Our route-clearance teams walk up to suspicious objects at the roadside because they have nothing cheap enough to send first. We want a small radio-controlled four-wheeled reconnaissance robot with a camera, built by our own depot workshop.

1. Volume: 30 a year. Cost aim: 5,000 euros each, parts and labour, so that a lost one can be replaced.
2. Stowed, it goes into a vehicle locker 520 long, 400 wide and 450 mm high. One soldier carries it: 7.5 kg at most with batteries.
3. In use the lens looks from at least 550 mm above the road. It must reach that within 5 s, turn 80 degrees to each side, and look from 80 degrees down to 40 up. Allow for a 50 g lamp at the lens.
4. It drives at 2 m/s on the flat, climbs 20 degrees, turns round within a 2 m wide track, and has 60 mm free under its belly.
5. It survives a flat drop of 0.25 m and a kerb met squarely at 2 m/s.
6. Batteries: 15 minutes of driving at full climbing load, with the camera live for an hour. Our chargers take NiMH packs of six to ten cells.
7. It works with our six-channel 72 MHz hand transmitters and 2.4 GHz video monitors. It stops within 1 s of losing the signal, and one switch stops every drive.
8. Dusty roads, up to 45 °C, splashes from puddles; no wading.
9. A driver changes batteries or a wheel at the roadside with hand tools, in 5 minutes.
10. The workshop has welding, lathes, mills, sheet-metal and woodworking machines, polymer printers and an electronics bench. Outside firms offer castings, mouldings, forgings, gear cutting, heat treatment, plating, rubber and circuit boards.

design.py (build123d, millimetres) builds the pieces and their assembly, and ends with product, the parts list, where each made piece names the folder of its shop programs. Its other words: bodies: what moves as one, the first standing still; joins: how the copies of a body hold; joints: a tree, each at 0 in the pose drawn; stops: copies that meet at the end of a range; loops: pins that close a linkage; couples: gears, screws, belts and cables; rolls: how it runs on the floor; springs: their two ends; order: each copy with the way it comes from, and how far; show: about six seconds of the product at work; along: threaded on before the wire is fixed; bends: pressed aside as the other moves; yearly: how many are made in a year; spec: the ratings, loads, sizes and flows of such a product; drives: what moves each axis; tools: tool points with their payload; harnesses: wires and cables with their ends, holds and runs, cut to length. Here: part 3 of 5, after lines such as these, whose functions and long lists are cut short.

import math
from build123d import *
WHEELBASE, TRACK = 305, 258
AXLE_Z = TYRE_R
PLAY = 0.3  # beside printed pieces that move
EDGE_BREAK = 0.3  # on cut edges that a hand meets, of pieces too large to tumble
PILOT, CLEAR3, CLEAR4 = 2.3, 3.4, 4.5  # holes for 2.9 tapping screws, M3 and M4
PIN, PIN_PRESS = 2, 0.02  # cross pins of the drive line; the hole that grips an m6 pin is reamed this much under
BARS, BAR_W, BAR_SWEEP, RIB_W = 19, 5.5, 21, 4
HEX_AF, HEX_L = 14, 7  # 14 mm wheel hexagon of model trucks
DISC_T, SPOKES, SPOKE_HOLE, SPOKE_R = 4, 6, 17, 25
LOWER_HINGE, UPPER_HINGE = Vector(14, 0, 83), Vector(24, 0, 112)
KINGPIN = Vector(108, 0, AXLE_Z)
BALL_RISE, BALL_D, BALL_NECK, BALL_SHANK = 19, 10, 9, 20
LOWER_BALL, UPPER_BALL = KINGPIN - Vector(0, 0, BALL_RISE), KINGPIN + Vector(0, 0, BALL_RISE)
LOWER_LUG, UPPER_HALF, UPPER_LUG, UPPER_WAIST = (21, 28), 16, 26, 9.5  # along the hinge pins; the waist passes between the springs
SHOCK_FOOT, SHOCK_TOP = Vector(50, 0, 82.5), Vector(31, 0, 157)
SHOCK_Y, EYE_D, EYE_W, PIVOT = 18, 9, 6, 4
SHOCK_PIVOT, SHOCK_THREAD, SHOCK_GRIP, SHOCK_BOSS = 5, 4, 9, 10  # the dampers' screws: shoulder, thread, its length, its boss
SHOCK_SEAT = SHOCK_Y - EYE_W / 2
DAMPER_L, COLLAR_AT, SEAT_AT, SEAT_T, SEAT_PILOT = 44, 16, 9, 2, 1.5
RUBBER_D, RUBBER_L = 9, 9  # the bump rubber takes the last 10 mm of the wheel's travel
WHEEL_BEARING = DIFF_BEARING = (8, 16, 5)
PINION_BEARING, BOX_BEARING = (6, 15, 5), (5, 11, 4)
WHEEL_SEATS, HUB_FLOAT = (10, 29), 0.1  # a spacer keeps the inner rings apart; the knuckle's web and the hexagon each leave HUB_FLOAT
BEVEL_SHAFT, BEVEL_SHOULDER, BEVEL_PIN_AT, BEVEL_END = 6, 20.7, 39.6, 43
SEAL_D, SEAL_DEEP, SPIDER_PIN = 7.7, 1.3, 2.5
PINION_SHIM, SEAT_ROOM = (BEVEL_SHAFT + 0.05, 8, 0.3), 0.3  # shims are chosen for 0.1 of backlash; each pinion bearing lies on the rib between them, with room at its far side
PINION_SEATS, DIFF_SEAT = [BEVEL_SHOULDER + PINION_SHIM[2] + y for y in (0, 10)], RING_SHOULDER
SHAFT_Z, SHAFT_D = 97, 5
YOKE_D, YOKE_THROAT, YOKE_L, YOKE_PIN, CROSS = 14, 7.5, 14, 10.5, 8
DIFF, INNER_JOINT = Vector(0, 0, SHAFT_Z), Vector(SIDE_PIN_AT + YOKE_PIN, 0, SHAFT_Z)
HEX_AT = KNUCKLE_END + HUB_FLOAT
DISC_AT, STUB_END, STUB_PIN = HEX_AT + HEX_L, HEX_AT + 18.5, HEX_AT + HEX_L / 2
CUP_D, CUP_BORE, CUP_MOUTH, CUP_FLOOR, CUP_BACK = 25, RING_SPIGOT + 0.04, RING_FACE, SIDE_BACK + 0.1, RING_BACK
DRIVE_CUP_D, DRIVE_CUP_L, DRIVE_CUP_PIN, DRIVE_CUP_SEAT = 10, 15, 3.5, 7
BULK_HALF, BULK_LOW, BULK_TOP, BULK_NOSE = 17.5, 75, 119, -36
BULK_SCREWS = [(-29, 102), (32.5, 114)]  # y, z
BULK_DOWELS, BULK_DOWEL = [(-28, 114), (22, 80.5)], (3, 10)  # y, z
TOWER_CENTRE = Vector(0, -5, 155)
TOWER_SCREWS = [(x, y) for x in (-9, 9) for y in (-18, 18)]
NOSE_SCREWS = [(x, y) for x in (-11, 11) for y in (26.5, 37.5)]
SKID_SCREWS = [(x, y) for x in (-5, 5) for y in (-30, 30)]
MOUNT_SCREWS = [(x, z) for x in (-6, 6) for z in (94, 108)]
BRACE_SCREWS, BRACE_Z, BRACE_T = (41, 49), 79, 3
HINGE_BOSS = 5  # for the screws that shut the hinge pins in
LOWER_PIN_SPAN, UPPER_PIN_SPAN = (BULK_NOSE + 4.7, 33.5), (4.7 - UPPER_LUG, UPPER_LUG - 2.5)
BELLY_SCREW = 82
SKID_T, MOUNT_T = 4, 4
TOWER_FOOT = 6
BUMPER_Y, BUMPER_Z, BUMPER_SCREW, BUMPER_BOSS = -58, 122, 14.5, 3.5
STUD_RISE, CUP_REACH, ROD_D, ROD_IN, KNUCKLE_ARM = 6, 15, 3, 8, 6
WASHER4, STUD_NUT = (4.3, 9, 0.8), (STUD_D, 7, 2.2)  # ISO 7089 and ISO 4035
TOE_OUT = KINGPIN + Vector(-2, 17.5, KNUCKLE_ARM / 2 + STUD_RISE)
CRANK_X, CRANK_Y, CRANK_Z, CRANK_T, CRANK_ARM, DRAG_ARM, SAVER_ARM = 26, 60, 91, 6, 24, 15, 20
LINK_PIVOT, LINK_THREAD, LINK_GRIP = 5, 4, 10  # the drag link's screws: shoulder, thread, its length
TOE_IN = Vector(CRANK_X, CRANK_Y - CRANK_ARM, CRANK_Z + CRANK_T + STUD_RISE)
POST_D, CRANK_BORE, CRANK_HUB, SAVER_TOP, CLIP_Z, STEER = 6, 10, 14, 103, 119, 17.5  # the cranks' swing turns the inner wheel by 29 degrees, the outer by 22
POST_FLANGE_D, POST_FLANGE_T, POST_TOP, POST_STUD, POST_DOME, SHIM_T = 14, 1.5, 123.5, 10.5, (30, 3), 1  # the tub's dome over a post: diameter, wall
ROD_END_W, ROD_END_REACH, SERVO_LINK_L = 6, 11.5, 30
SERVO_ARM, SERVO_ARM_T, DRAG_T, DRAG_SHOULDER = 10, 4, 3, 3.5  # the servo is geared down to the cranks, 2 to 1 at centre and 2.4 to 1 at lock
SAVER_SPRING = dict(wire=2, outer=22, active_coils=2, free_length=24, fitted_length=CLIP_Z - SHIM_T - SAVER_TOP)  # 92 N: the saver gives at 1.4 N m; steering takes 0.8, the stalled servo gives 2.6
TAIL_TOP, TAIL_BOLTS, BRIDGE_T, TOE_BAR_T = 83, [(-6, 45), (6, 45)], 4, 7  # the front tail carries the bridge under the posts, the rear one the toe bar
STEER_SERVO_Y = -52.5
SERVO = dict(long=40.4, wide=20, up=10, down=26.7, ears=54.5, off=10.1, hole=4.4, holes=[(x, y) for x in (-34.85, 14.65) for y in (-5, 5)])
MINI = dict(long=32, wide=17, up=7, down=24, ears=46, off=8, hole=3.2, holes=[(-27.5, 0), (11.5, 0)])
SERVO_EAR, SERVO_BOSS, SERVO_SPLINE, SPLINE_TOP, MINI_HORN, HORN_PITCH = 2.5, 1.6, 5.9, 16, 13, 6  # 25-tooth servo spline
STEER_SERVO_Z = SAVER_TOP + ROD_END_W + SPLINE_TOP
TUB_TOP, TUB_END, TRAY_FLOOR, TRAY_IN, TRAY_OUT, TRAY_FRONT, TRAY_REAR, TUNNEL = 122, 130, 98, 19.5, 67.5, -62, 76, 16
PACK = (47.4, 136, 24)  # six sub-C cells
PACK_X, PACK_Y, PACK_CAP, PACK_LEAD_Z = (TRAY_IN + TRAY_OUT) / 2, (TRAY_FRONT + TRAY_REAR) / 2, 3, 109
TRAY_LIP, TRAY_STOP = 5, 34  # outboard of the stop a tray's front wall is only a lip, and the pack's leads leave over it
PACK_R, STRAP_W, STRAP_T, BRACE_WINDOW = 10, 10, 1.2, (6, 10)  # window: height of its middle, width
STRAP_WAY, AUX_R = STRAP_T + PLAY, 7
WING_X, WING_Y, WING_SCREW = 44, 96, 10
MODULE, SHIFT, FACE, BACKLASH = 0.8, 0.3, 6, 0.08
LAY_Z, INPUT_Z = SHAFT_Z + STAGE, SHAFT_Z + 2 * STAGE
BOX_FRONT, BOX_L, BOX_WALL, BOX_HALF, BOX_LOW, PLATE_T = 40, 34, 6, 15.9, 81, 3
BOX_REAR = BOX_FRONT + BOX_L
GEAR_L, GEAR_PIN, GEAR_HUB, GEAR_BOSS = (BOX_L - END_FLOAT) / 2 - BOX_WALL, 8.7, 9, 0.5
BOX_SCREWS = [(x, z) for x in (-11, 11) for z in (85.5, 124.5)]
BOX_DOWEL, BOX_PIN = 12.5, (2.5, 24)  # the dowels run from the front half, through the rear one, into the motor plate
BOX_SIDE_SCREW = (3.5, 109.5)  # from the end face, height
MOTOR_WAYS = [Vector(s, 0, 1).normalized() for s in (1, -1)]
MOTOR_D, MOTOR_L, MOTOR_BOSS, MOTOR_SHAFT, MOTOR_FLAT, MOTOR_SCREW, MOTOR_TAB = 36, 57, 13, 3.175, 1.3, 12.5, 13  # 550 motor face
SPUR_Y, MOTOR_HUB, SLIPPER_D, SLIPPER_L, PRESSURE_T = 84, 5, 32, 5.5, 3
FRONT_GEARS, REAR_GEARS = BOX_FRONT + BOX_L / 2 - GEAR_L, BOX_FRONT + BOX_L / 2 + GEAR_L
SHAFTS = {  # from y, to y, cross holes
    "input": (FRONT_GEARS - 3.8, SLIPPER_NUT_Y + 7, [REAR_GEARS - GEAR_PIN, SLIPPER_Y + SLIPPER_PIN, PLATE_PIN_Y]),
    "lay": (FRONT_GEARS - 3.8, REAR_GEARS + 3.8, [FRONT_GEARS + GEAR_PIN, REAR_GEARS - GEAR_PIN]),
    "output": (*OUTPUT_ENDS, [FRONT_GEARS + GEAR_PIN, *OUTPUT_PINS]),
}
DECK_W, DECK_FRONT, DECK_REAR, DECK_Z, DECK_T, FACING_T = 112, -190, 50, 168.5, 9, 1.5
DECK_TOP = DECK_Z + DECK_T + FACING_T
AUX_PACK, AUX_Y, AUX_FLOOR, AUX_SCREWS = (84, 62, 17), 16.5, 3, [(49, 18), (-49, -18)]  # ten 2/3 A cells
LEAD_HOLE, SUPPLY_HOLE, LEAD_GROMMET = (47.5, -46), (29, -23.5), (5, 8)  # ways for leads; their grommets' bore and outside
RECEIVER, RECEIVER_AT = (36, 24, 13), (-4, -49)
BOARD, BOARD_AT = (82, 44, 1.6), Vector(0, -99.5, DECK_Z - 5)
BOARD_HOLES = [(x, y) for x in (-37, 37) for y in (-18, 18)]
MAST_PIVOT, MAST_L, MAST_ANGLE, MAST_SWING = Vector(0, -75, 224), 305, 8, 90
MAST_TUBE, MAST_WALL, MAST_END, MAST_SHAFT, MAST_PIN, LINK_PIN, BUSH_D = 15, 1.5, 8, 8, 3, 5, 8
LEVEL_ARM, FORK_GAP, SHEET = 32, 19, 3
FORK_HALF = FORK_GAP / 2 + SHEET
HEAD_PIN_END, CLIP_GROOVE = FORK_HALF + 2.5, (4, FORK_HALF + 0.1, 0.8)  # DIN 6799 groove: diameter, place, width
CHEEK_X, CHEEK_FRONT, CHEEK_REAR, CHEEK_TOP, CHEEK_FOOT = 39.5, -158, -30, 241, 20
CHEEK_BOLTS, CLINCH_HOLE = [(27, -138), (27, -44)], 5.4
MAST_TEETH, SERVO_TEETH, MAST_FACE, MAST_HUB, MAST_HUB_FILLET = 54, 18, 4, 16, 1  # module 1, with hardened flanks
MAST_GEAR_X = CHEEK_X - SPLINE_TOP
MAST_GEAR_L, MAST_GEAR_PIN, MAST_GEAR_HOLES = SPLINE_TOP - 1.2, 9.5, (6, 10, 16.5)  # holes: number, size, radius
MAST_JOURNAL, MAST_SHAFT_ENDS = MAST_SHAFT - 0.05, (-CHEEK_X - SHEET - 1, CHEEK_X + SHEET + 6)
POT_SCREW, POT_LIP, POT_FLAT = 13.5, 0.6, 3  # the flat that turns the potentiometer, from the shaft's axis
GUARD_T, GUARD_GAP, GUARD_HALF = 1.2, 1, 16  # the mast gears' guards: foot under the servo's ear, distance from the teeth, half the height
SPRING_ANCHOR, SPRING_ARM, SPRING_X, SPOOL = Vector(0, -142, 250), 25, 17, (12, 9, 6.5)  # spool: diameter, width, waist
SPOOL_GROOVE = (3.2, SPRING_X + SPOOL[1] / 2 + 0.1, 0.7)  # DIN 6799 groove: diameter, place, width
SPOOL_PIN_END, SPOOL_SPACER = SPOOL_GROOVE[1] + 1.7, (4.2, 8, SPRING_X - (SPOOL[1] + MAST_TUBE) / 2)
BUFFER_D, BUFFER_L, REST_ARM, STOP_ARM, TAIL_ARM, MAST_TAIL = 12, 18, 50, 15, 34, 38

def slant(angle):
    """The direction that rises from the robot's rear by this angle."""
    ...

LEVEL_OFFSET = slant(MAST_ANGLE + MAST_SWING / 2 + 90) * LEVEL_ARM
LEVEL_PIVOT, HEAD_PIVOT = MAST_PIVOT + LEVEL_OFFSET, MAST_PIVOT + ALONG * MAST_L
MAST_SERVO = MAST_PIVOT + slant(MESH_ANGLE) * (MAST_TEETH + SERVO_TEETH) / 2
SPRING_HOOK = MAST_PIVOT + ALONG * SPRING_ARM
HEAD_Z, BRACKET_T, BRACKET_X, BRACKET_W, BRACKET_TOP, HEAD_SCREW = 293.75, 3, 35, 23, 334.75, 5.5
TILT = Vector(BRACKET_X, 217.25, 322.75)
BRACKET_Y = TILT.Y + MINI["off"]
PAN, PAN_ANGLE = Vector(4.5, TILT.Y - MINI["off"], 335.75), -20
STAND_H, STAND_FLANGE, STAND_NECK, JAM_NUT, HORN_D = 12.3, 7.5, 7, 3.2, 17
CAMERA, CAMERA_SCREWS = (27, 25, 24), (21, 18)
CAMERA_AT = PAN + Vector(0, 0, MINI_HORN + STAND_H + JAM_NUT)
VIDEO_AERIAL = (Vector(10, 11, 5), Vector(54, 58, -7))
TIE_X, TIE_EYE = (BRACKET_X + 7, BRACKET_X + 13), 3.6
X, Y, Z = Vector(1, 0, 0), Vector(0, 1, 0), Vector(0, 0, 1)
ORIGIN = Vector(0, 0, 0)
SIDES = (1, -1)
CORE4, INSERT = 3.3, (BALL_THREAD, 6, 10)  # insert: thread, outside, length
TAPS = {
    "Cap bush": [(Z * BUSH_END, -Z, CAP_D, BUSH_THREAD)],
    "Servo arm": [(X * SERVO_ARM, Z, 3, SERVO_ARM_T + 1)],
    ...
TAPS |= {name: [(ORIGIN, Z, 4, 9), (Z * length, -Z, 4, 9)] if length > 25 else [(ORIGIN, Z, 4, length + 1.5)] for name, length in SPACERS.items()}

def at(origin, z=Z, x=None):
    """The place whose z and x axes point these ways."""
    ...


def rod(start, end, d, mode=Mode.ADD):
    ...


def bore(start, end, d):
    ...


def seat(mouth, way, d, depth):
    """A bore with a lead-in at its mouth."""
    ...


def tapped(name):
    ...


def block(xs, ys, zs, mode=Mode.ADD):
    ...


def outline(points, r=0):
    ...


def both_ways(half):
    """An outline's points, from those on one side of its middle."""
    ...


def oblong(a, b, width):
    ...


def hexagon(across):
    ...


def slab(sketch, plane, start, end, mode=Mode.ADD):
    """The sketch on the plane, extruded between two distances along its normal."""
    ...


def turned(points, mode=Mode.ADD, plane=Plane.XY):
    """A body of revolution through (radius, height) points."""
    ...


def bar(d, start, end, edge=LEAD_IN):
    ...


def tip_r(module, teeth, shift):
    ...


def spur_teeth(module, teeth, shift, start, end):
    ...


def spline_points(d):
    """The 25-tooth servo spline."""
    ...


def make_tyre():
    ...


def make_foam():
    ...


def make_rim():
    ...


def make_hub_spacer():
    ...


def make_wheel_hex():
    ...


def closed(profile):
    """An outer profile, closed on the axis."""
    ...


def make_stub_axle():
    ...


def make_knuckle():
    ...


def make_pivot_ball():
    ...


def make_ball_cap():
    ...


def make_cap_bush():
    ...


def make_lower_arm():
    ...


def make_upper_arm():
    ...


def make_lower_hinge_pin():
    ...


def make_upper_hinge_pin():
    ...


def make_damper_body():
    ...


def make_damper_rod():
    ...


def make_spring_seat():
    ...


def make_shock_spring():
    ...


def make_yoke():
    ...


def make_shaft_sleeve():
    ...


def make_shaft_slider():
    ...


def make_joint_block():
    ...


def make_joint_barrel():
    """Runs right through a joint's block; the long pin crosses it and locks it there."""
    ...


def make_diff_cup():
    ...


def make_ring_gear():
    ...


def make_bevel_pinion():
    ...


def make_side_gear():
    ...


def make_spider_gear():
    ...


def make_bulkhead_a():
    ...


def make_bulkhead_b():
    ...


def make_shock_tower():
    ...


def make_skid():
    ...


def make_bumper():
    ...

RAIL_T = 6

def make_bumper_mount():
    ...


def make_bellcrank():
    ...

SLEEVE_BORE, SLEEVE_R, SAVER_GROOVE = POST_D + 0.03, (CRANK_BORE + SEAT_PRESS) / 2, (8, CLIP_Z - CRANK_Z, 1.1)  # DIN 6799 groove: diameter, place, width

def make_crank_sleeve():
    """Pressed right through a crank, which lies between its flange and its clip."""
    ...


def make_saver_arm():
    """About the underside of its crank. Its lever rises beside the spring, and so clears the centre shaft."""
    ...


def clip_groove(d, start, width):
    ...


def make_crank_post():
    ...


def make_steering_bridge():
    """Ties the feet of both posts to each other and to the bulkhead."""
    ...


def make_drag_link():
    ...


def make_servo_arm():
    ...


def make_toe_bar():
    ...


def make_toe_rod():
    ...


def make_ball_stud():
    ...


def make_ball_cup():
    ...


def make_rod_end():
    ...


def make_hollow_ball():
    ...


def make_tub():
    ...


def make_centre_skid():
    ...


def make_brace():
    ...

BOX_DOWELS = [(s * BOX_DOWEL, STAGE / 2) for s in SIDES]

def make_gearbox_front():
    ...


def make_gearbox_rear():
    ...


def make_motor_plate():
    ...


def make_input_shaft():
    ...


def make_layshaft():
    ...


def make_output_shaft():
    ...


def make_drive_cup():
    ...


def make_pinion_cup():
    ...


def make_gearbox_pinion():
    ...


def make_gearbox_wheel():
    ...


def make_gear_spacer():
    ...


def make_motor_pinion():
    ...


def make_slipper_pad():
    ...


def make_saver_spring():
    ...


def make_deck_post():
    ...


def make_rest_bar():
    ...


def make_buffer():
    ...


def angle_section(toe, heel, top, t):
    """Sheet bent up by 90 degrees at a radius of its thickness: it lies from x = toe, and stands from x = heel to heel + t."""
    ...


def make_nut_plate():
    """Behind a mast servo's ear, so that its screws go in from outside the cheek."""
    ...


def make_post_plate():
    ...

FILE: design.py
MAST_HOLES = [(0, X, MAST_SHAFT), (0, Y, MAST_PIN), (SPRING_ARM, X, PIVOT - PIN_PRESS), (MAST_L, X, BUSH_D)]  # place, way, size
LEVEL_HOLES = [(0, X, BUSH_D), (MAST_L, X, BUSH_D)]


def tube_link(holes, tail, edge=0):
    with BuildPart() as link:
        with BuildSketch(Plane.XY.offset(-tail)):
            Rectangle(MAST_TUBE, MAST_TUBE)
            Rectangle(MAST_TUBE - 2 * MAST_WALL, MAST_TUBE - 2 * MAST_WALL, mode=Mode.SUBTRACT)
        extrude(amount=tail + MAST_L + MAST_END)
        if edge:
            chamfer([e for face in link.faces().filter_by(Plane.XY) for e in face.outer_wire().edges()], edge)
        for z, way, d in holes:
            bore(Z * z - way * MAST_TUBE, Z * z + way * MAST_TUBE, d)
    return link.part


def make_mast_link():
    return tube_link(MAST_HOLES, MAST_TAIL, EDGE_BREAK)


def make_level_link():
    return tube_link(LEVEL_HOLES, MAST_END)


LINK_BUSH = [(BUSH_D / 2 - 0.3, -5), (BUSH_D / 2 + 0.03, -4.5), (BUSH_D / 2 + 0.03, 0), (5.5, 0), (5.5, (FORK_GAP - MAST_TUBE) / 2 - 0.15)]


def make_link_bush():
    with BuildPart() as bush:
        turned(closed(LINK_BUSH))
        seat(Z * LINK_BUSH[0][1], Z, LINK_PIN + 0.1, 8)
    return bush.part


MAST_SHAFT_PINS = (-MAST_GEAR_X - MAST_GEAR_PIN, 0, MAST_GEAR_X + MAST_GEAR_PIN)


def make_mast_shaft():
    with BuildPart() as shaft:
        bar(MAST_JOURNAL, *MAST_SHAFT_ENDS)
        for z in MAST_SHAFT_PINS:
            bore((-MAST_SHAFT, 0, z), (MAST_SHAFT, 0, z), MAST_PIN - PIN_PRESS)
        block((POT_FLAT, MAST_SHAFT), (-MAST_SHAFT, MAST_SHAFT), (CHEEK_X + SHEET, MAST_SHAFT_ENDS[1]), Mode.SUBTRACT)
    return shaft.part


MAST_GEAR = [(tip_r(1, MAST_TEETH, 0), 0), (tip_r(1, MAST_TEETH, 0), MAST_FACE), (MAST_HUB / 2, MAST_FACE), (MAST_HUB / 2, MAST_GEAR_L - 0.5), (MAST_HUB / 2 - 0.5, MAST_GEAR_L)]


def make_mast_gear():
    count, d, r = MAST_GEAR_HOLES
    with BuildPart() as gear:
        turned(closed(MAST_GEAR))
        fillet(gear.edges().filter_by(GeomType.CIRCLE).group_by(Axis.Z)[1].sort_by(SortBy.RADIUS)[0], MAST_HUB_FILLET)
        spur_teeth(1, MAST_TEETH, 0, 0, MAST_FACE)
        seat(Z * MAST_GEAR_L, -Z, MAST_SHAFT, MAST_GEAR_L)
        with PolarLocations(r, count):
            Hole(d / 2)
        bore((-MAST_HUB, 0, MAST_GEAR_PIN), (MAST_HUB, 0, MAST_GEAR_PIN), MAST_PIN)
    return gear.part


def make_servo_pinion():
    with BuildPart() as pinion:
        rod(ORIGIN, Z * MAST_FACE, 2 * tip_r(1, SERVO_TEETH, 0))
        spur_teeth(1, SERVO_TEETH, 0, 0, MAST_FACE)
        slab(outline(spline_points(SERVO_SPLINE + 0.04)), Plane.XY, 0, MAST_FACE, Mode.SUBTRACT)
    return pinion.part

def mast_guard():
    """The guard at +x, about the mast servos' axis: it fills the corners between pinion and gear, above and below their mesh."""
    face, back, ear = MAST_GEAR_X + 0.2, MAST_GEAR_X + MAST_FACE + GUARD_GAP, CHEEK_X - SERVO_EAR
    seats = SERVO["holes"][2:]
    far = seats[0][0] + 4
    with BuildPart() as guard:
        block((ear - GUARD_T, ear), (far - 8, far), (-GUARD_HALF, GUARD_HALF))
        for s in SIDES:
            block((face, ear - GUARD_T / 2), (-3, far), (s * (SERVO["wide"] / 2 + PLAY), s * GUARD_HALF))
        for centre, teeth in ((ORIGIN, SERVO_TEETH), (MAST_PIVOT - MAST_SERVO, MAST_TEETH)):
            bore(centre + X * (face - 1), centre + X * back, 2 * (tip_r(1, teeth, 0) + GUARD_GAP))
        for a, b in seats:
            bore((ear - GUARD_T, a, b), (ear, a, b), CLEAR3)
    return guard.part


def make_left_mast_guard():
    return mast_guard()


def make_right_mast_guard():
    other = mast_guard()
    with BuildPart() as guard:
        mirror(other, Plane.YZ)
    return guard.part


SPRING_COLLAR = [(SPOOL[2] / 2, 0), (SPOOL[2] / 2, 1), (SPOOL[0] / 2, 1), (SPOOL[0] / 2, SPOOL[1] / 2 - 1.5), (SPOOL[0] / 2 - 1.5, SPOOL[1] / 2)]


def make_spring_collar():
    """Two of them, face to face, make the spool in a spring's loop."""
    with BuildPart() as collar:
        turned(closed(SPRING_COLLAR))
        seat(ORIGIN, Z, PIVOT + 0.1, SPOOL[1] / 2)
    return collar.part


def make_balance_spring():
    length, eye, wire = (SPRING_HOOK - SPRING_ANCHOR).length, 3.75, 0.9
    with BuildPart() as spring:
        rod(Z * 6, Z * (length - 6), 2 * eye + wire)
        bore(Z * (6 + wire), Z * (length - 6 - wire), 2 * eye - wire)
        for z, s in ((0, 1), (length, -1)):
            with Locations(at(Z * (z + s * 0.05), X, Y)):
                Torus(eye, wire / 2)
            rod(Z * (z + s * eye), Z * (z + s * 6.5), wire - 0.1)
    return spring.part


# ---------------------------------------------------------------- head
def make_head_fork():
    top, middle, level = HEAD_Z - HEAD_PIVOT.Z, BRACKET_Y - HEAD_PIVOT.Y, (LEVEL_OFFSET.Y, LEVEL_OFFSET.Z)
    with BuildPart() as head:
        block((-FORK_HALF, FORK_HALF), (middle - BRACKET_W / 2, middle + BRACKET_W / 2), (top - 11, top))
        for s in SIDES:
            span = sorted((s * FORK_GAP / 2, s * FORK_HALF))
            slab(oblong((0, 0), level, 14), Plane.YZ, *span)
            slab(outline([(0, 0), (6.5, -1), (middle + BRACKET_W / 2, top - 11), (middle + BRACKET_W / 2, top), (middle - BRACKET_W / 2, top), (level[0], level[1] + 6.5), level]), Plane.YZ, *span)
            bore((0, middle + s * HEAD_SCREW, top), (0, middle + s * HEAD_SCREW, top - 9), PILOT)
        for centre in (ORIGIN, LEVEL_OFFSET):
            seat(centre + X * FORK_HALF, -X, LINK_PIN + 0.2, 2 * FORK_HALF)
    return head.part


def grooved_pin(d, end, groove):
    root, start, width = groove
    with BuildPart() as pin:
        bar(d, -end, end)
        for s in SIDES:
            clip_groove(root, s * start, s * width)
    return pin.part


def make_head_pin():
    return grooved_pin(LINK_PIN, HEAD_PIN_END, CLIP_GROOVE)


def make_spool_pin():
    return grooved_pin(PIVOT, SPOOL_PIN_END, SPOOL_GROOVE)


def make_head_bracket():
    top, axis, wide = BRACKET_TOP - HEAD_Z, TILT.Z - HEAD_Z, MINI["ears"] / 2 + 1.5
    with BuildPart() as bracket:
        slab(angle_section(-10, BRACKET_X, top, BRACKET_T), Plane.XZ, -wide, wide)
        slab(outline(both_ways([(BRACKET_W / 2, -9), (BRACKET_W / 2, 10), (wide, 18), (wide, top)]), 2), Plane.YZ, -BRACKET_X, 2 * BRACKET_X, Mode.INTERSECT)
        block((BRACKET_X, BRACKET_X + BRACKET_T), (-MINI["long"] / 2 - 0.25, MINI["long"] / 2 + 0.25), (axis - MINI["wide"] / 2 - 0.25, top), Mode.SUBTRACT)
        slab(oblong((0, axis), (0, axis - MINI["wide"] / 2 - 3), 8), Plane.YZ, BRACKET_X, BRACKET_X + BRACKET_T, Mode.SUBTRACT)  # way for the servo's lead
        for s in SIDES:
            bore((0, s * HEAD_SCREW, 0), (0, s * HEAD_SCREW, BRACKET_T), CLEAR3)
        tapped("Head bracket")
    return bracket.part


CRADLE_GRIP = 3.5


def make_tilt_cradle():
    """About the middle of the tilt servo's horn."""
    middle, top, reach = PAN.X - TILT.X + MINI_HORN, PAN.Z - TILT.Z, MINI["ears"] / 2
    wall = middle + MINI["wide"] / 2 + 0.5
    with BuildPart() as cradle:
        slab(outline(both_ways([(6, -17), (reach, 5), (reach, top)])), Plane.YZ, wall, wall + 3)
        rod(X * wall, ORIGIN, HORN_D + 1.5)
        for s in SIDES:
            block((middle - MINI["wide"] / 2, wall), (s * (MINI["long"] / 2 + PLAY), s * reach), (5, top))
            bore((0, s * HORN_PITCH, 0), (wall, s * HORN_PITCH, 0), 2.3)
            bore((-CRADLE_GRIP, s * HORN_PITCH, 0), (wall, s * HORN_PITCH, 0), 4.3)
        for a, b in MINI["holes"]:
            bore((middle, a + MINI["off"], 5), (middle, a + MINI["off"], top), PILOT)
    return cradle.part


STAND_STUD, CAMERA_THREAD = JAM_NUT + 6, 7
STAND_SHOULDER, STAND_THREAD = STAND_H - 2, STAND_H - 0.8  # the nut jams up against the camera, with full thread under it
CAMERA_STAND = [(HORN_D / 2, 0), (HORN_D / 2, STAND_FLANGE), (STAND_NECK / 2, STAND_FLANGE), (STAND_NECK / 2, STAND_SHOULDER), (2, STAND_SHOULDER), (2, STAND_H + STAND_STUD - 0.5), (1.5, STAND_H + STAND_STUD)]


def make_camera_stand():
    with BuildPart() as stand:
        turned(closed(CAMERA_STAND))
        with Locations((HORN_PITCH, 0), (-HORN_PITCH, 0)):
            Hole(1.1)
    return stand.part


def make_control_board():
    with BuildPart() as board:
        with BuildSketch():
            Rectangle(*BOARD[:2])
            with Locations(*BOARD_HOLES):
                Circle(1.6, mode=Mode.SUBTRACT)
        extrude(amount=BOARD[2])
    return board.part


# ---------------------------------------------------------------- bought units
def case(size, r):
    """A box with round upright edges, standing on z = 0."""
    slab(outline(both_ways([(size[0] / 2, -size[1] / 2), (size[0] / 2, size[1] / 2)]), r), Plane.XY, 0, size[2])


def make_camera():
    w, d, h = CAMERA
    root, tip = VIDEO_AERIAL
    with BuildPart() as camera:
        slab(outline(both_ways([(w / 2, 0), (w / 2, h)]), 1.5), Plane.XZ, -d / 2, d / 2)
        slab(outline(both_ways([(w / 2 - 1.5, 1.5), (w / 2 - 1.5, h - 1.5)]), 1), Plane.XZ, d / 2 - 0.8, d / 2, Mode.SUBTRACT)
        rod((0, 0, h / 2), (0, -d / 2 - 1, h / 2), 14)
        bore((0, -d / 2 + 5, h / 2), (0, -d, h / 2), 10)
        with Locations(at((0, 0.8 - d / 2, h / 2), -Y, X)), GridLocations(*CAMERA_SCREWS, 2, 2):  # the heads of the front cover's screws
            Cylinder(1.3, 1.6)
            with Locations((0, 0, 0.8)):
                Box(3, 0.5, 0.8, mode=Mode.SUBTRACT)
        bore(ORIGIN, Z * CAMERA_THREAD, 4)
        bore(ORIGIN, Z * 1.5, 4.4)
        length = (tip - root).length
        turned(closed([(2.8, -2), (2.8, 12), (2.3, 14), (2, length - 1), (1.2, length)]), plane=Plane(root, z_dir=tip - root))
    return camera.part


def make_camera_lens():
    with BuildPart() as lens:
        turned([(0, 0), (5, 0), (5, 7), (4, 7), (2.5, 5.5), (0, 6)])
    return lens.part


def make_servo(size):
    middle, half = -size["off"], size["wide"] / 2
    with BuildPart() as servo:
        for length, z0, z1 in ((size["long"], -size["down"], size["up"]), (size["ears"], 0, SERVO_EAR)):
            slab(outline([(middle + a * length / 2, b * half) for a, b in ((-1, -1), (1, -1), (1, 1), (-1, 1))], 1.5), Plane.XY, z0, z1)
        chamfer(servo.edges().group_by(Axis.Z)[0] + servo.edges().group_by(Axis.Z)[-1], 0.8)
        with BuildSketch(Plane.XY.offset(5 - size["down"]), Plane.XY.offset(-5)):  # seams of the case
            with Locations((middle, 0)):
                Rectangle(size["long"] + 1, size["wide"] + 1)
                RectangleRounded(size["long"] - 0.5, size["wide"] - 0.5, 1.3, mode=Mode.SUBTRACT)
        extrude(amount=0.3, mode=Mode.SUBTRACT)
        for s in SIDES:
            x = middle + s * size["long"] / 2
            block((x - 0.3, x + 0.3), (3 - half, half - 3), (7 - size["down"], -7), Mode.SUBTRACT)  # panels for the labels
        rod(ORIGIN, Z * (size["up"] + SERVO_BOSS), 13)
        bore(Z * (size["up"] - 3), Z * (size["up"] + SERVO_BOSS), SERVO_SPLINE + 0.16)
        for x, y in size["holes"]:
            bore((x, y, 0), (x, y, SERVO_EAR), size["hole"])
    return servo.part


def make_servo_spline():
    with BuildPart() as output:
        rod(Z * (SERVO["up"] - 3), Z * (SPLINE_TOP - MAST_FACE), SERVO_SPLINE + 0.1)
        slab(outline(spline_points(SERVO_SPLINE)), Plane.XY, SPLINE_TOP - MAST_FACE, SPLINE_TOP)
        bore(Z * SPLINE_TOP, Z * (SPLINE_TOP - 7), 3)
    return output.part


def make_disc_horn():
    with BuildPart() as horn:
        turned(closed([(3, MINI["up"] - 3), (3, MINI["up"] + 2), (5, MINI["up"] + 2), (5, MINI_HORN - 3), (HORN_D / 2, MINI_HORN - 3), (HORN_D / 2, MINI_HORN)]))
        for s in SIDES:
            bore((s * HORN_PITCH, 0, MINI_HORN - 3), (s * HORN_PITCH, 0, MINI_HORN), 2)
    return horn.part


def make_motor():
    r = MOTOR_D / 2
    with BuildPart() as motor:
        turned(closed([(5, -MOTOR_L - 3), (5, -MOTOR_L), (r - 1, -MOTOR_L), (r, 1 - MOTOR_L), (r, -1), (r - 1, 0), (MOTOR_BOSS / 2, 0), (MOTOR_BOSS / 2, 4)]))
        bore(-Z * 20, Z * 4, MOTOR_SHAFT + 0.06)
        for s in SIDES:
            bore((s * MOTOR_SCREW, 0, 0), (s * MOTOR_SCREW, 0, -4), 3)
            block((-6, 6), (s * (r - 2), s * r), (9 - MOTOR_L, 15 - MOTOR_L), Mode.SUBTRACT)  # cooling windows
            block((s * (MOTOR_TAB - 0.3), s * (MOTOR_TAB + 0.3)), (-2, 2), (-MOTOR_L - 5, -MOTOR_L))
    return motor.part


def make_motor_shaft():
    end = SPUR_Y + FACE - BOX_REAR
    with BuildPart() as shaft:
        rod(-Z * 20, Z * end, MOTOR_SHAFT)
        block((-2, 2), (-2, -MOTOR_FLAT), (4.5, end), Mode.SUBTRACT)
    return shaft.part


def battery(size, r):
    """Shrink-wrapped cells between two end caps; the leads leave by the front one."""
    w, length, h = size
    with BuildPart() as pack:
        slab(outline(both_ways([(w / 2, 0), (w / 2, h)]), r), Plane.XZ, PACK_CAP - length / 2, length / 2 - PACK_CAP)
        slab(outline(both_ways([(w / 2 - 0.4, 0.4), (w / 2 - 0.4, h - 0.4)]), r - 0.4), Plane.XZ, -length / 2, length / 2)
    return pack.part


def make_drive_pack():
    return battery(PACK, PACK_R)


def make_pack_strap():
    """Over both drive packs, under their trays and through the braces' middle windows."""
    half = [(BULK_HALF + BRACE_T, BRACE_Z + BRACE_WINDOW[0] + BRACE_WINDOW[1] / 2), (TRAY_OUT, TRAY_FLOOR - 3), (TRAY_OUT + 2, TRAY_FLOOR - 1), (TRAY_OUT + 2, TRAY_FLOOR + TRAY_LIP), (65.2, TUB_TOP)]
    with BuildPart() as strap:  # its lapped ends are drawn as one band
        with BuildSketch() as inside:
            add(outline(both_ways(half)))
            fillet(inside.vertices().group_by(Axis.Y)[-1], PACK_R)
        slab(offset(inside.sketch, STRAP_T, mode=Mode.PRIVATE), Plane.XZ, -STRAP_W / 2, STRAP_W / 2)
        slab(inside.sketch, Plane.XZ, -STRAP_W, STRAP_W, Mode.SUBTRACT)
    return strap.part


def make_aux_pack():
    return battery(AUX_PACK, AUX_R)


def make_tray_strap():
    """Round the electronics pack and the floor of its tray."""
    w, _, h = AUX_PACK
    with BuildPart() as strap:  # its lapped ends are drawn as one band
        with BuildSketch() as inside:
            add(outline(both_ways([(w / 2, STRAP_WAY), (w / 2, AUX_FLOOR + h)])))
            fillet(inside.vertices().group_by(Axis.Y)[-1], AUX_R)
        slab(offset(inside.sketch, STRAP_T, mode=Mode.PRIVATE), Plane.XZ, -STRAP_W / 2, STRAP_W / 2)
        slab(inside.sketch, Plane.XZ, -STRAP_W, STRAP_W, Mode.SUBTRACT)
    return strap.part


def make_speed_controller():
    with BuildPart() as controller:
        case((34, 28, 16), 2)
        with Locations((0, 0, 20)), GridLocations(4.4, 4.4, 6, 5):
            Box(2, 2, 8)  # heat sink
        for s in SIDES:
            bore((s * WING_SCREW, 0, 0), (s * WING_SCREW, 0, 6), 3)
    return controller.part


def make_breaker():
    with BuildPart() as breaker:
        case((30, 20, 16), 2)
        slab(outline([(-7, 16), (7, 16), (7, 21), (-7, 17.5)]), Plane.XZ, -4, 4)  # rocker
        for s in SIDES:
            bore((s * WING_SCREW, 0, 0), (s * WING_SCREW, 0, 6), 3)
    return breaker.part


def make_receiver():
    with BuildPart() as receiver:
        case(RECEIVER, 2)
    return receiver.part


def make_pot():
    with BuildPart() as pot:
        rod(ORIGIN, Z * 5, 21)
        slab(oblong((-POT_SCREW, 0), (POT_SCREW, 0), 6), Plane.XY, 0, 2)
        bore(Z * POT_LIP, Z * (5 - POT_LIP), 12.1)
        Hole(MAST_SHAFT / 2 + 0.5)
        with Locations((POT_SCREW, 0), (-POT_SCREW, 0)):
            Hole(1.1)
    return pot.part


def make_pot_rotor():
    high = 4.9 - 2 * POT_LIP
    with BuildPart() as rotor:
        add(make_ring(MAST_SHAFT, 12, high))
        block((POT_FLAT + 0.02, MAST_SHAFT / 2 + 0.5), (-3, 3), (0, high))
    return rotor.part


def make_flanged_bush():
    with BuildPart() as bush:
        turned([(MAST_SHAFT / 2, -1), (7.5, -1), (7.5, 0), (MAST_SHAFT / 2 + 1.03, 0), (MAST_SHAFT / 2 + 1.03, SHEET), (MAST_SHAFT / 2, SHEET)])
    return bush.part


def make_grommet(inside, outside):
    r, low = outside / 2, DECK_Z - DECK_TOP
    with BuildPart() as grommet:
        turned(closed([(r - 0.5, low - 1.5), (r + 0.4, low), (r, low), (r, 0), (r + 1.5, 0), (r + 1, 1.5)]))
        Hole(inside / 2)
    return grommet.part


def make_cable_tie():
    """Round the tilt servo and the leads under it."""
    low = -MINI["wide"] / 2 - TIE_EYE / 2
    with BuildPart() as tie:
        with BuildSketch():
            RectangleRounded(MINI["long"] + 2, MINI["wide"] + 2, 2.5)
            with Locations((0, low)):
                Circle(TIE_EYE / 2 + 1)
            with Locations((-10, MINI["wide"] / 2 + 2.5)):
                Rectangle(4.5, 4)
            RectangleRounded(MINI["long"], MINI["wide"], 1.5, mode=Mode.SUBTRACT)
            SlotCenterPoint((0, low + 2), (0, low), TIE_EYE, mode=Mode.SUBTRACT)
        extrude(amount=1.25, both=True)
    return tie.part


# ---------------------------------------------------------------- standard parts
HEADS = {("ISO4762", 2): (3.8, 2, 1.5), ("ISO7380", 3): (5.7, 1.65, 2), ("ISO7380", 4): (7.6, 2.2, 2.5), ("TAPPING", 2.9): (5.5, 2.4, 0), ("TAPPING", 3.9): (7.4, 3.2, 0)}


def make_screw(standard, d, length):
    across, high, key = HEADS[standard, d]
    r, head = d / 2, across / 2
    point = [(0.3, -length), (r, 0.8 * d - length)] if standard == "TAPPING" else [(0.76 * r, -length), (r, 0.12 * d - length)]
    crown = {"ISO4762": [(head, 0.9 * high), (0.9 * head, high)], "ISO7380": [(head, 0.15 * high), (0.91 * head, 0.4 * high), (0.42 * head, high)], "TAPPING": [(head, 0.58 * high), (0.65 * head, high)]}
    with BuildPart() as screw:
        turned(closed([*point, (r, 0), (head, 0), *crown[standard]]))
        if key:
            slab(hexagon(key), Plane.XY, 0.4 * high, high, Mode.SUBTRACT)
        else:
            block((-r, r), (-0.35, 0.35), (0.45 * high, high), Mode.SUBTRACT)
            block((-0.35, 0.35), (-r, r), (0.45 * high, high), Mode.SUBTRACT)
    return screw.part


def make_countersunk_screw():
    with BuildPart() as screw:
        turned(closed([(0.3, -13), (1.45, -10.7), (1.45, -1.91), (3.36, 0)]))
        slab(hexagon(2), Plane.XY, -1.3, 0, Mode.SUBTRACT)
    return screw.part


def make_shoulder_screw(d, shoulder, thread, length):
    """Its shoulder stands on z = 0."""
    r, head = thread / 2, d / 2 + 1.25
    with BuildPart() as screw:
        turned(closed([(r - 0.3, -length), (r, 0.3 - length), (r, 0), (d / 2, 0), (d / 2, shoulder), (head, shoulder), (head, shoulder + 2.1), (head - 0.4, shoulder + 2.5)]))
        slab(hexagon(d / 2), Plane.XY, shoulder + 0.8, shoulder + 2.5, Mode.SUBTRACT)
    return screw.part


def make_threaded_rod():
    with BuildPart() as stud:
        bar(ROD_D, -SERVO_LINK_L, 0, 0.36)
    return stud.part


def make_nut(d, across, high):
    with BuildPart() as nut:
        slab(hexagon(across), Plane.XY, 0, high)
        turned(closed([(across / 2, 0), (0.6 * across, 0.08 * across), (0.6 * across, high - 0.08 * across), (across / 2, high)]), Mode.INTERSECT)
        Hole(d / 2)
    return nut.part


def make_set_screw():
    with BuildPart() as screw:
        turned(closed([(1.15, -4), (1.5, -3.64), (1.5, 0)]))
        slab(hexagon(1.5), Plane.XY, -1.5, 0, Mode.SUBTRACT)
    return screw.part


def make_lock_nut(d, across, flats, high):
    with BuildPart() as nut:
        slab(hexagon(across), Plane.XY, 0, flats)
        turned(closed([(0.47 * across, flats), (0.4 * across, high)]))
        Hole(d / 2)
    return nut.part


def make_clinch_nut():
    with BuildPart() as nut:
        turned([(2, -0.9), (CLINCH_HOLE / 2, -0.9), (CLINCH_HOLE / 2, 0), (3.95, 0), (3.95, 2), (2, 2)])
    return nut.part


def make_insert(thread, outside, length):
    with BuildPart() as insert:
        rod(ORIGIN, -Z * length, outside)
        Hole(thread / 2)
    return insert.part


def make_pin(d, length):
    with BuildPart() as pin:
        bar(d, 0, length, 0.1 * d)
    return pin.part


def make_spring_pin():
    with BuildPart() as pin:
        bar(PIN, 0, DRIVE_CUP_D, 0.2)
        Hole(0.5)
    return pin.part


def make_ring(inside, outside, high):
    with BuildPart() as ring:
        rod(ORIGIN, Z * high, outside)
        Hole(inside / 2)
    return ring.part


def make_bearing(inside, outside, high):
    """Its inner and its outer ring."""
    split = inside + 0.32 * (outside - inside)
    row, low, top = split + 0.35 * (outside - inside), 0.3 * high, 0.7 * high  # the row of balls is a ridge on the inner ring
    with BuildPart() as inner:
        rod(ORIGIN, Z * high, split)
        rod(Z * low, Z * top, row)
        Hole(inside / 2)
    with BuildPart() as outer:
        rod(ORIGIN, Z * high, outside)
        Hole(split / 2 + 0.1)
        bore(Z * (low - 0.05), Z * (top + 0.05), row + 0.2)
    return inner.part, outer.part


def make_o_ring():
    with BuildPart() as ring:
        Torus(BEVEL_SHAFT / 2 + 0.5, 0.5)
    return ring.part


def make_e_clip(groove, outside, thick):
    with BuildPart() as clip:
        rod(ORIGIN, Z * thick, outside)
        Hole(groove / 2)
        slab(outline([(0, -0.41 * groove), (0.56 * outside, -groove / 2), (0.56 * outside, groove / 2), (0, 0.41 * groove)]), Plane.XY, 0, thick, Mode.SUBTRACT)
    return clip.part


# ---------------------------------------------------------------- places
CORNERS = {"front left": (1, 1), "front right": (1, -1), "rear right": (-1, 1), "rear left": (-1, -1)}  # end, side of its module
FOUR = list(CORNERS.values())
FRONT, REAR = ENDS = FOUR[::2]


def way(corner, v):
    end, side = corner
    v = Vector(v)
    return Vector(end * side * v.X, end * v.Y, v.Z)


def spot(corner, p):
    return way(corner, p) - Y * corner[0] * WHEELBASE / 2


def on(corner, p, z=Z, x=None):
    return at(spot(corner, p), way(corner, z), x and way(corner, x))


def across(corner, middle, z, length):
    """The place of a pin that lies evenly about a point."""
    return on(corner, middle - z * length / 2, z)


def in_line(y, z=SHAFT_Z, facing=Y, x=X):
    """A place on one of the gearbox's axes."""
    return at((0, y, z), facing, x)


SHAFT_WAY = (KINGPIN - INNER_JOINT).normalized()
SHAFT_UP = SHAFT_WAY.cross(Y)
SHOCK_WAY = (SHOCK_TOP - SHOCK_FOOT).normalized()
SHOCK_SIDE = Y.cross(SHOCK_WAY)
TOE_WAY = (TOE_IN - TOE_OUT).normalized()
TOE_UP = TOE_WAY.cross(Z).cross(TOE_WAY).normalized()
YOKES = [(INNER_JOINT, -X, Y), (KINGPIN, -SHAFT_WAY, SHAFT_UP)]  # on side gear and slider: centre, axis, way of the pins
CROSSES = [(INNER_JOINT, Y, SHAFT_UP), (KINGPIN, SHAFT_UP, Y)]  # centre, way of the pin, way of the barrel
HUB = Vector(TRACK / 2, 0, AXLE_Z)
CRANK = Vector(CRANK_X, CRANK_Y, CRANK_Z)
STUD_SEATS = [(c, TOE_OUT - Z * (STUD_RISE + KNUCKLE_ARM)) for c in FOUR] + [(c, TOE_IN - Z * (STUD_RISE + CRANK_T)) for c in FOUR[:2]]  # for nuts, under knuckles and cranks
SAVER_PIN = spot(FRONT, (CRANK_X - SAVER_ARM, CRANK_Y, SAVER_TOP + ROD_END_W / 2))
STEER_SERVO = Vector(0, STEER_SERVO_Y, STEER_SERVO_Z)
HORN_PIN = STEER_SERVO + Vector(SERVO_ARM, 0, -SPLINE_TOP - ROD_END_W / 2)
LINK_WAY = (SAVER_PIN - HORN_PIN).normalized()
MOTOR_CLOCK = [MOTOR_WAYS[0], -MOTOR_WAYS[1]]
BOX_SEATS = [(y, z, facing) for y, facing in ((BOX_FRONT + BOX_WALL, -Y), (BOX_REAR - BOX_WALL, Y)) for z in (SHAFT_Z, LAY_Z, INPUT_Z)]
GEAR_PINS = [(REAR_GEARS - GEAR_PIN, INPUT_Z), (FRONT_GEARS + GEAR_PIN, LAY_Z), (REAR_GEARS - GEAR_PIN, LAY_Z), (FRONT_GEARS + GEAR_PIN, SHAFT_Z)]
TILT_HORN, PAN_HORN = TILT - X * MINI_HORN, PAN + Z * MINI_HORN
PANNED = X.rotate(Axis.Z, PAN_ANGLE)
LOOK = PANNED.cross(Z)
LENS = CAMERA_AT + Z * CAMERA[2] / 2 + LOOK * (CAMERA[1] / 2 - 5)
CHEEK_SPOTS = [(s * x, y) for s in SIDES for x, y in CHEEK_BOLTS]

if __name__ == "__main__":
    tyre, foam, rim, wheel_hex, stub_axle, knuckle = make_tyre(), make_foam(), make_rim(), make_wheel_hex(), make_stub_axle(), make_knuckle()
    pivot_ball, ball_cap, lower_arm, upper_arm = make_pivot_ball(), make_ball_cap(), make_lower_arm(), make_upper_arm()
    lower_pin, upper_pin, spring_seat, shock_spring = make_lower_hinge_pin(), make_upper_hinge_pin(), make_spring_seat(), make_shock_spring()
    damper_body, damper_rod, yoke, sleeve, slider = make_damper_body(), make_damper_rod(), make_yoke(), make_shaft_sleeve(), make_shaft_slider()
    joint_block, joint_barrel, diff_cup, ring_gear, bevel_pinion = make_joint_block(), make_joint_barrel(), make_diff_cup(), make_ring_gear(), make_bevel_pinion()
    side_gear, spider_gear, o_ring, bulkhead_a, bulkhead_b = make_side_gear(), make_spider_gear(), make_o_ring(), make_bulkhead_a(), make_bulkhead_b()
    tower, skid, bumper, bumper_mount, brace = make_shock_tower(), make_skid(), make_bumper(), make_bumper_mount(), make_brace()
    bellcrank, crank_post, toe_rod, ball_stud, ball_cup = make_bellcrank(), make_crank_post(), make_toe_rod(), make_ball_stud(), make_ball_cup()
    crank_sleeve, rod_end, hollow_ball, drive_cup, rest_bar, spool_pin = make_crank_sleeve(), make_rod_end(), make_hollow_ball(), make_drive_cup(), make_rest_bar(), make_spool_pin()
    box_pinion, box_wheel, gear_spacer, slipper_pad = make_gearbox_pinion(), make_gearbox_wheel(), make_gear_spacer(), make_slipper_pad()
    motor, motor_shaft, motor_pinion, drive_pack = make_motor(), make_motor_shaft(), make_motor_pinion(), make_drive_pack()
    deck_post, post_plate, link_bush, mast_gear, servo_pinion = make_deck_post(), make_post_plate(), make_link_bush(), make_mast_gear(), make_servo_pinion()
    collar, balance_spring, buffer, flanged_bush = make_spring_collar(), make_balance_spring(), make_buffer(), make_flanged_bush()
    servo, mini_servo, servo_spline, disc_horn, cable_tie = make_servo(SERVO), make_servo(MINI), make_servo_spline(), make_disc_horn(), make_cable_tie()
    wheel_rings, pinion_rings, box_rings, diff_rings = [make_bearing(*size) for size in (WHEEL_BEARING, PINION_BEARING, BOX_BEARING, DIFF_BEARING)]
    tapping = {length: make_screw("TAPPING", 2.9, length) for length in (9.5, 13, 16, 22, 25, 32)}
    button = {size: make_screw("ISO7380", *size) for size in ((3, 6), (3, 8), (3, 10), (4, 10), (4, 12), (4, 16), (4, 18), (4, 30))}
    cap_screw = {length: make_screw("ISO4762", 2, length) for length in (5, 6, 10)}
    dowel = {size: make_pin(*size) for size in ((2, 8), (2, 10), (2, 12), (2, 14), BOX_PIN, BULK_DOWEL, (3, 16), (5, 24))}
    shock_screw, link_screw = make_shoulder_screw(SHOCK_PIVOT, EYE_W, SHOCK_THREAD, SHOCK_GRIP), make_shoulder_screw(LINK_PIVOT, DRAG_SHOULDER, LINK_THREAD, LINK_GRIP)
    cap_bush, head_pin, pin_clip = make_cap_bush(), make_head_pin(), make_e_clip(CLIP_GROOVE[0], 9, 0.7)
    flat_screw, set_screw, spring_pin, spool_clip = make_countersunk_screw(), make_set_screw(), make_spring_pin(), make_e_clip(SPOOL_GROOVE[0], 7, 0.6)
    bump_rubber, spool_spacer, stud_nut = make_ring(5, RUBBER_D, RUBBER_L), make_ring(*SPOOL_SPACER), make_nut(*STUD_NUT)
    hinge_screw, clinch_nut, arm_insert = make_screw("TAPPING", 3.9, 9.5), make_clinch_nut(), make_insert(*INSERT)
    hub_spacer, pinion_cup, pinion_shim, nut_plate, lead_grommet = make_hub_spacer(), make_pinion_cup(), make_ring(*PINION_SHIM), make_nut_plate(), make_grommet(*LEAD_GROMMET)
    saver_shim, saver_clip = make_ring(CRANK_BORE + 0.2, SAVER_SPRING["outer"], SHIM_T), make_e_clip(SAVER_GROOVE[0], 16, 1)
    nut4, nut5, washer3, washer4 = make_lock_nut(4, 7, 3.2, 5), make_lock_nut(5, 8, 4.7, 6.2), make_ring(3.2, 7, 0.5), make_ring(*WASHER4)

    assembly = Compound(children=[
        at(ORIGIN, Z, X) * make_tub(),  # Tub-1
        *[at((s * BULK_HALF, 0, BRACE_Z), X * s, Y * s) * brace for s in SIDES],  # Brace
        *[on(c, (BULK_HALF + BRACE_T, y, BRACE_Z), X) * tapping[9.5] for c in FOUR for y in (*BRACE_SCREWS, WHEELBASE / 2 - BELLY_SCREW)],  # Brace screw
        at(Z * BRACE_Z, Z, X) * make_centre_skid(),  # Centre skid-1

        *[on(c, DIFF, Z, X) * bulkhead_a for c in ENDS],  # Bulkhead A
        *[on(c, DIFF, Z, X) * bulkhead_b for c in ENDS],  # Bulkhead B
        *[on(c, (BULK_HALF, y, z), X) * tapping[25] for c in ENDS for y, z in BULK_SCREWS],  # Bulkhead screw
        *[across(c, Vector(0, y, z), X, BULK_DOWEL[1]) * dowel[BULK_DOWEL] for c in ENDS for y, z in BULK_DOWELS],  # Bulkhead dowel
        *[on(c, Z * BULK_TOP, Z, X) * tower for c in ENDS],  # Shock tower
        *[on(c, (x, y, BULK_TOP + TOWER_FOOT)) * tapping[16] for c in ENDS for x, y in TOWER_SCREWS],  # Tower screw
        *[on(c, TOWER_CENTRE, -Y) * hinge_screw for c in ENDS],  # Tower centre screw
        *[on(c, (x, y, TUB_TOP)) * tapping[9.5] for c in ENDS for x, y in NOSE_SCREWS],  # Nose screw
        *[on(c, Z * BULK_LOW, Z, X) * skid for c in ENDS],  # Skid
        *[on(c, (x, y, BULK_LOW - SKID_T + 2.2), -Z) * tapping[9.5] for c in ENDS for x, y in SKID_SCREWS],  # Skid screw
        *[on(c, (0, BUMPER_Y, BUMPER_Z), Z, X) * bumper_mount for c in ENDS],  # Bumper mount
        *[on(c, (x, BULK_NOSE - MOUNT_T, z), -Y) * tapping[13] for c in ENDS for x, z in MOUNT_SCREWS],  # Mount screw
        *[on(c, (0, BUMPER_Y, BUMPER_Z), Z, X) * bumper for c in ENDS],  # Bumper
        *[on(c, (BUMPER_SCREW, BUMPER_Y + RAIL_T, BUMPER_Z), Y) * tapping[9.5] for c in FOUR],  # Bumper screw

        *[on(c, DIFF, X, Y) * diff_cup for c in ENDS],  # Diff cup
        *[on(c, DIFF, -X, Y) * ring_gear for c in ENDS],  # Ring gear
        *[on(c, DIFF + Vector(1.8 - CUP_BACK, p.X, p.Y), -X) * cap_screw[6] for c in ENDS for p, *_ in TAPS["Diff cup"]],  # Ring screw
        *[on(c, DIFF, X, Y) * side_gear for c in FOUR],  # Side gear
        *[on(c, DIFF, Z * s, Y) * spider_gear for c in ENDS for s in SIDES],  # Spider gear
        *[across(c, DIFF, Z, 24) * dowel[2.5, 24] for c in ENDS],  # Spider pin
        *[on(c, DIFF + X * (CUP_FLOOR + SEAL_DEEP - 0.5), X) * o_ring for c in FOUR],  # Diff seal
        *[on(c, DIFF + X * DIFF_SEAT, X) * diff_rings[0] for c in FOUR],  # Diff bearing inner
        *[on(c, DIFF + X * DIFF_SEAT, X) * diff_rings[1] for c in FOUR],  # Diff bearing outer
        *[on(c, DIFF, Y, X) * bevel_pinion for c in ENDS],  # Bevel pinion
        *[on(c, DIFF + Y * BEVEL_SHOULDER, Y) * pinion_shim for c in ENDS],  # Pinion shim
        *[on(c, DIFF + Y * y, Y) * pinion_rings[0] for c in ENDS for y in PINION_SEATS],  # Pinion bearing inner
        *[on(c, DIFF + Y * y, Y) * pinion_rings[1] for c in ENDS for y in PINION_SEATS],  # Pinion bearing outer

        *[on(c, p, z, y.cross(z)) * yoke for c in FOUR for p, z, y in YOKES],  # Yoke

        *[across(c, p + z * YOKE_PIN, y, YOKE_D) * dowel[2, 14] for c in FOUR for p, z, y in YOKES],  # Yoke pin
        *[on(c, p, SHAFT_WAY, pin) * joint_block for c in FOUR for p, pin, barrel in CROSSES],  # Joint block
        *[across(c, p, pin, YOKE_D) * dowel[2, 14] for c in FOUR for p, pin, barrel in CROSSES],  # Long joint pin
        *[on(c, p, barrel, pin) * joint_barrel for c in FOUR for p, pin, barrel in CROSSES],  # Joint barrel
        *[on(c, INNER_JOINT, SHAFT_WAY, Y) * sleeve for c in FOUR],  # Shaft sleeve
        *[on(c, KINGPIN, -SHAFT_WAY, Y) * slider for c in FOUR],  # Shaft slider
        *[on(c, KINGPIN, X, Z) * stub_axle for c in FOUR],  # Stub axle
        *[on(c, KINGPIN + X * x, X) * wheel_rings[0] for c in FOUR for x in WHEEL_SEATS],  # Wheel bearing inner
        *[on(c, KINGPIN + X * x, X) * wheel_rings[1] for c in FOUR for x in WHEEL_SEATS],  # Wheel bearing outer
        *[on(c, KINGPIN + X * WHEEL_SEATS[1], -X) * hub_spacer for c in FOUR],  # Hub spacer
        *[on(c, KINGPIN + X * HEX_AT, X, Z) * wheel_hex for c in FOUR],  # Wheel hex
        *[across(c, KINGPIN + X * STUB_PIN, Y, HEX_AF) * dowel[2, 14] for c in FOUR],  # Hex pin
        *[on(c, HUB, X, Z) * rim for c in FOUR],  # Rim
        *[on(c, HUB, X) * foam for c in FOUR],  # Foam insert
        *[at(spot(c, HUB), X, -slant(90 / BARS * (1 - c[0] * c[1]))) * tyre for c in FOUR],  # Tyre
        *[on(c, KINGPIN + X * (DISC_AT + DISC_T), X) * nut5 for c in FOUR],  # Wheel nut

        *[on(c, LOWER_HINGE, Z, X) * lower_arm for c in FOUR],  # Lower arm
        *[on(c, UPPER_HINGE, Z, X) * upper_arm for c in FOUR],  # Upper arm
        *[on(c, LOWER_HINGE + Y * LOWER_PIN_SPAN[0], Y) * lower_pin for c in FOUR],  # Lower hinge pin
        *[on(c, UPPER_HINGE + Y * UPPER_PIN_SPAN[0], Y) * upper_pin for c in FOUR],  # Upper hinge pin
        *[on(c, p - Y * HINGE_BOSS, -Y) * hinge_screw for c in FOUR for p in (LOWER_HINGE + Y * BULK_NOSE, UPPER_HINGE - Y * UPPER_LUG)],  # Hinge screw
        *[on(c, KINGPIN, Z * c[1], X) * knuckle for c in FOUR],  # Knuckle
        *[on(c, p, X) * pivot_ball for c in FOUR for p in (LOWER_BALL, UPPER_BALL)],  # Pivot ball
        *[on(c, p - X * BALL_NECK, X) * arm_insert for c in FOUR for p in (LOWER_BALL, UPPER_BALL)],  # Arm insert
        *[on(c, p, X) * ball_cap for c in FOUR for p in (LOWER_BALL, UPPER_BALL)],  # Ball cap
        *[on(c, p, X) * cap_bush for c in FOUR for p in (LOWER_BALL, UPPER_BALL)],  # Cap bush
        *[on(c, SHOCK_TOP + Y * s * SHOCK_Y, -SHOCK_WAY, SHOCK_SIDE) * damper_body for c in FOUR for s in SIDES],  # Damper body
        *[on(c, SHOCK_FOOT + Y * s * SHOCK_Y, SHOCK_WAY, SHOCK_SIDE) * damper_rod for c in FOUR for s in SIDES],  # Damper rod
        *[on(c, SHOCK_FOOT + Y * s * SHOCK_Y + SHOCK_WAY * (SEAT_AT + SEAT_T + SEAT_PILOT), SHOCK_WAY) * bump_rubber for c in FOUR for s in SIDES],  # Bump rubber
        *[on(c, SHOCK_FOOT + Y * s * SHOCK_Y + SHOCK_WAY * SEAT_AT, SHOCK_WAY, SHOCK_SIDE) * spring_seat for c in FOUR for s in SIDES],  # Spring seat
        *[on(c, SHOCK_FOOT + Y * s * SHOCK_Y + SHOCK_WAY * (SEAT_AT + SEAT_T), SHOCK_WAY) * shock_spring for c in FOUR for s in SIDES],  # Shock spring
        *[on(c, p + Y * s * SHOCK_SEAT, Y * s) * shock_screw for c in FOUR for s in SIDES for p in (SHOCK_TOP, SHOCK_FOOT)],  # Shock screw

        *[on(c, TOE_OUT + TOE_WAY * (CUP_REACH - ROD_IN), TOE_WAY) * toe_rod for c in FOUR],  # Toe rod
        *[on(c, p, TOE_UP, TOE_WAY * s) * ball_cup for c in FOUR for p, s in ((TOE_OUT, 1), (TOE_IN, -1))],  # Ball cup
        *[on(c, p) * ball_stud for c in FOUR for p in (TOE_OUT, TOE_IN)],  # Ball stud
        *[on(c, p, -Z) * washer4 for c, p in STUD_SEATS],  # Stud washer
        *[on(c, p - Z * WASHER4[2], -Z, X) * stud_nut for c, p in STUD_SEATS],  # Stud nut
        on(REAR, (0, TOE_IN.Y, TAIL_TOP), Z, X) * make_toe_bar(),  # Toe bar-1
        *[on(REAR, (x, y, BULK_LOW), -Z) * button[4, 16] for x, y in TAIL_BOLTS],  # Toe bar screw
        on(FRONT, Z * TAIL_TOP, Z, X) * make_steering_bridge(),  # Steering bridge-1
        *[on(FRONT, (x, y, BULK_LOW), -Z) * button[4, 12] for x, y in TAIL_BOLTS],  # Bridge screw
        *[on(c, CRANK, Z, X * c[1]) * bellcrank for c in FOUR[:2]],  # Bellcrank
        *[on(c, CRANK) * crank_sleeve for c in FOUR[:2]],  # Crank sleeve
        *[on(c, (CRANK_X, CRANK_Y, POST_TOP)) * crank_post for c in FOUR[:2]],  # Crank post
        *[on(c, (CRANK_X, CRANK_Y, TAIL_TOP), -Z, Y) * nut4 for c in FOUR[:2]],  # Post nut
        *[on(c, (CRANK_X, CRANK_Y, POST_TOP + POST_DOME[1])) * washer3 for c in FOUR[:2]],  # Crank washer
        *[on(c, (CRANK_X, CRANK_Y, POST_TOP + POST_DOME[1] + 0.5)) * button[3, 8] for c in FOUR[:2]],  # Crank screw
        on(FRONT, CRANK, Z, X) * make_saver_arm(),  # Saver arm-1
        on(FRONT, (CRANK_X, CRANK_Y, SAVER_TOP)) * make_saver_spring(),  # Saver spring-1
        *[on(c, (CRANK_X, CRANK_Y, CLIP_Z - SHIM_T)) * saver_shim for c in FOUR[:2]],  # Saver shim
        *[on(c, (CRANK_X, CRANK_Y, CLIP_Z), Z, X * c[1]) * saver_clip for c in FOUR[:2]],  # Saver clip
        on(FRONT, CRANK - Vector(0, DRAG_ARM, (DRAG_SHOULDER + DRAG_T) / 2), Z, -X) * make_drag_link(),  # Drag link-1
        at((SAVER_PIN + HORN_PIN + LINK_WAY * SERVO_LINK_L) / 2, LINK_WAY) * make_threaded_rod(),  # Servo link-1
        *[at(p, Z, x) * rod_end for p, x in ((SAVER_PIN, -LINK_WAY), (HORN_PIN, LINK_WAY))],  # Rod end
        *[at(p) * hollow_ball for p in (SAVER_PIN, HORN_PIN)],  # Rod end ball
        at(SAVER_PIN - Z * ROD_END_W / 2, -Z) * tapping[13],  # Saver screw-1
        *[on(c, CRANK - Y * DRAG_ARM, -Z) * link_screw for c in FOUR[:2]],  # Link screw
        at(STEER_SERVO, -Z, -Y) * servo,  # Steering servo-1
        at(STEER_SERVO, -Z, X) * servo_spline,  # Steering servo output-1
        at(STEER_SERVO - Z * (SPLINE_TOP - SERVO_ARM_T), -Z, X) * make_servo_arm(),  # Servo arm-1
        at(STEER_SERVO - Z * SPLINE_TOP, -Z) * washer3,  # Arm washer-1
        at(STEER_SERVO - Z * (SPLINE_TOP + 0.5), -Z) * button[3, 6],  # Arm screw-1
        at(HORN_PIN - Z * ROD_END_W / 2, -Z) * button[3, 10],  # Arm pivot-1
        *[at(STEER_SERVO + Vector(b, -a)) * tapping[9.5] for a, b in SERVO["holes"]],  # Steering servo screw

        in_line(BOX_FRONT, x=-X) * make_gearbox_front(),  # Gearbox front-1
        in_line(BOX_REAR, facing=-Y) * make_gearbox_rear(),  # Gearbox rear-1
        *[at((x, BOX_REAR + PLATE_T, SHAFT_Z + z), -Y) * dowel[BOX_PIN] for x, z in BOX_DOWELS],  # Gearbox dowel
        in_line(BOX_REAR + PLATE_T, facing=-Y) * make_motor_plate(),  # Motor plate-1
        *[at((x, BOX_REAR + PLATE_T, z), Y) * tapping[32] for x, z in BOX_SCREWS],  # Gearbox screw
        *[at((s * TRAY_IN, y, BOX_SIDE_SCREW[1]), X * s) * flat_screw for s in SIDES for y in (BOX_FRONT + BOX_SIDE_SCREW[0], BOX_REAR - BOX_SIDE_SCREW[0])],  # Side screw
        *[in_line(*place) * box_rings[0] for place in BOX_SEATS],  # Gearbox bearing inner
        *[in_line(*place) * box_rings[1] for place in BOX_SEATS],  # Gearbox bearing outer
        in_line(SHAFTS["input"][0], INPUT_Z) * make_input_shaft(),  # Input shaft-1
        in_line(SHAFTS["lay"][0], LAY_Z) * make_layshaft(),  # Layshaft-1
        in_line(SHAFTS["output"][0]) * make_output_shaft(),  # Output shaft-1
        *[place * box_pinion for place in (in_line(REAR_GEARS, INPUT_Z, -Y, Z), in_line(FRONT_GEARS, LAY_Z, Y, Z))],  # Gearbox pinion
        *[place * box_wheel for place in (in_line(REAR_GEARS, LAY_Z, -Y), in_line(FRONT_GEARS))],  # Gearbox wheel
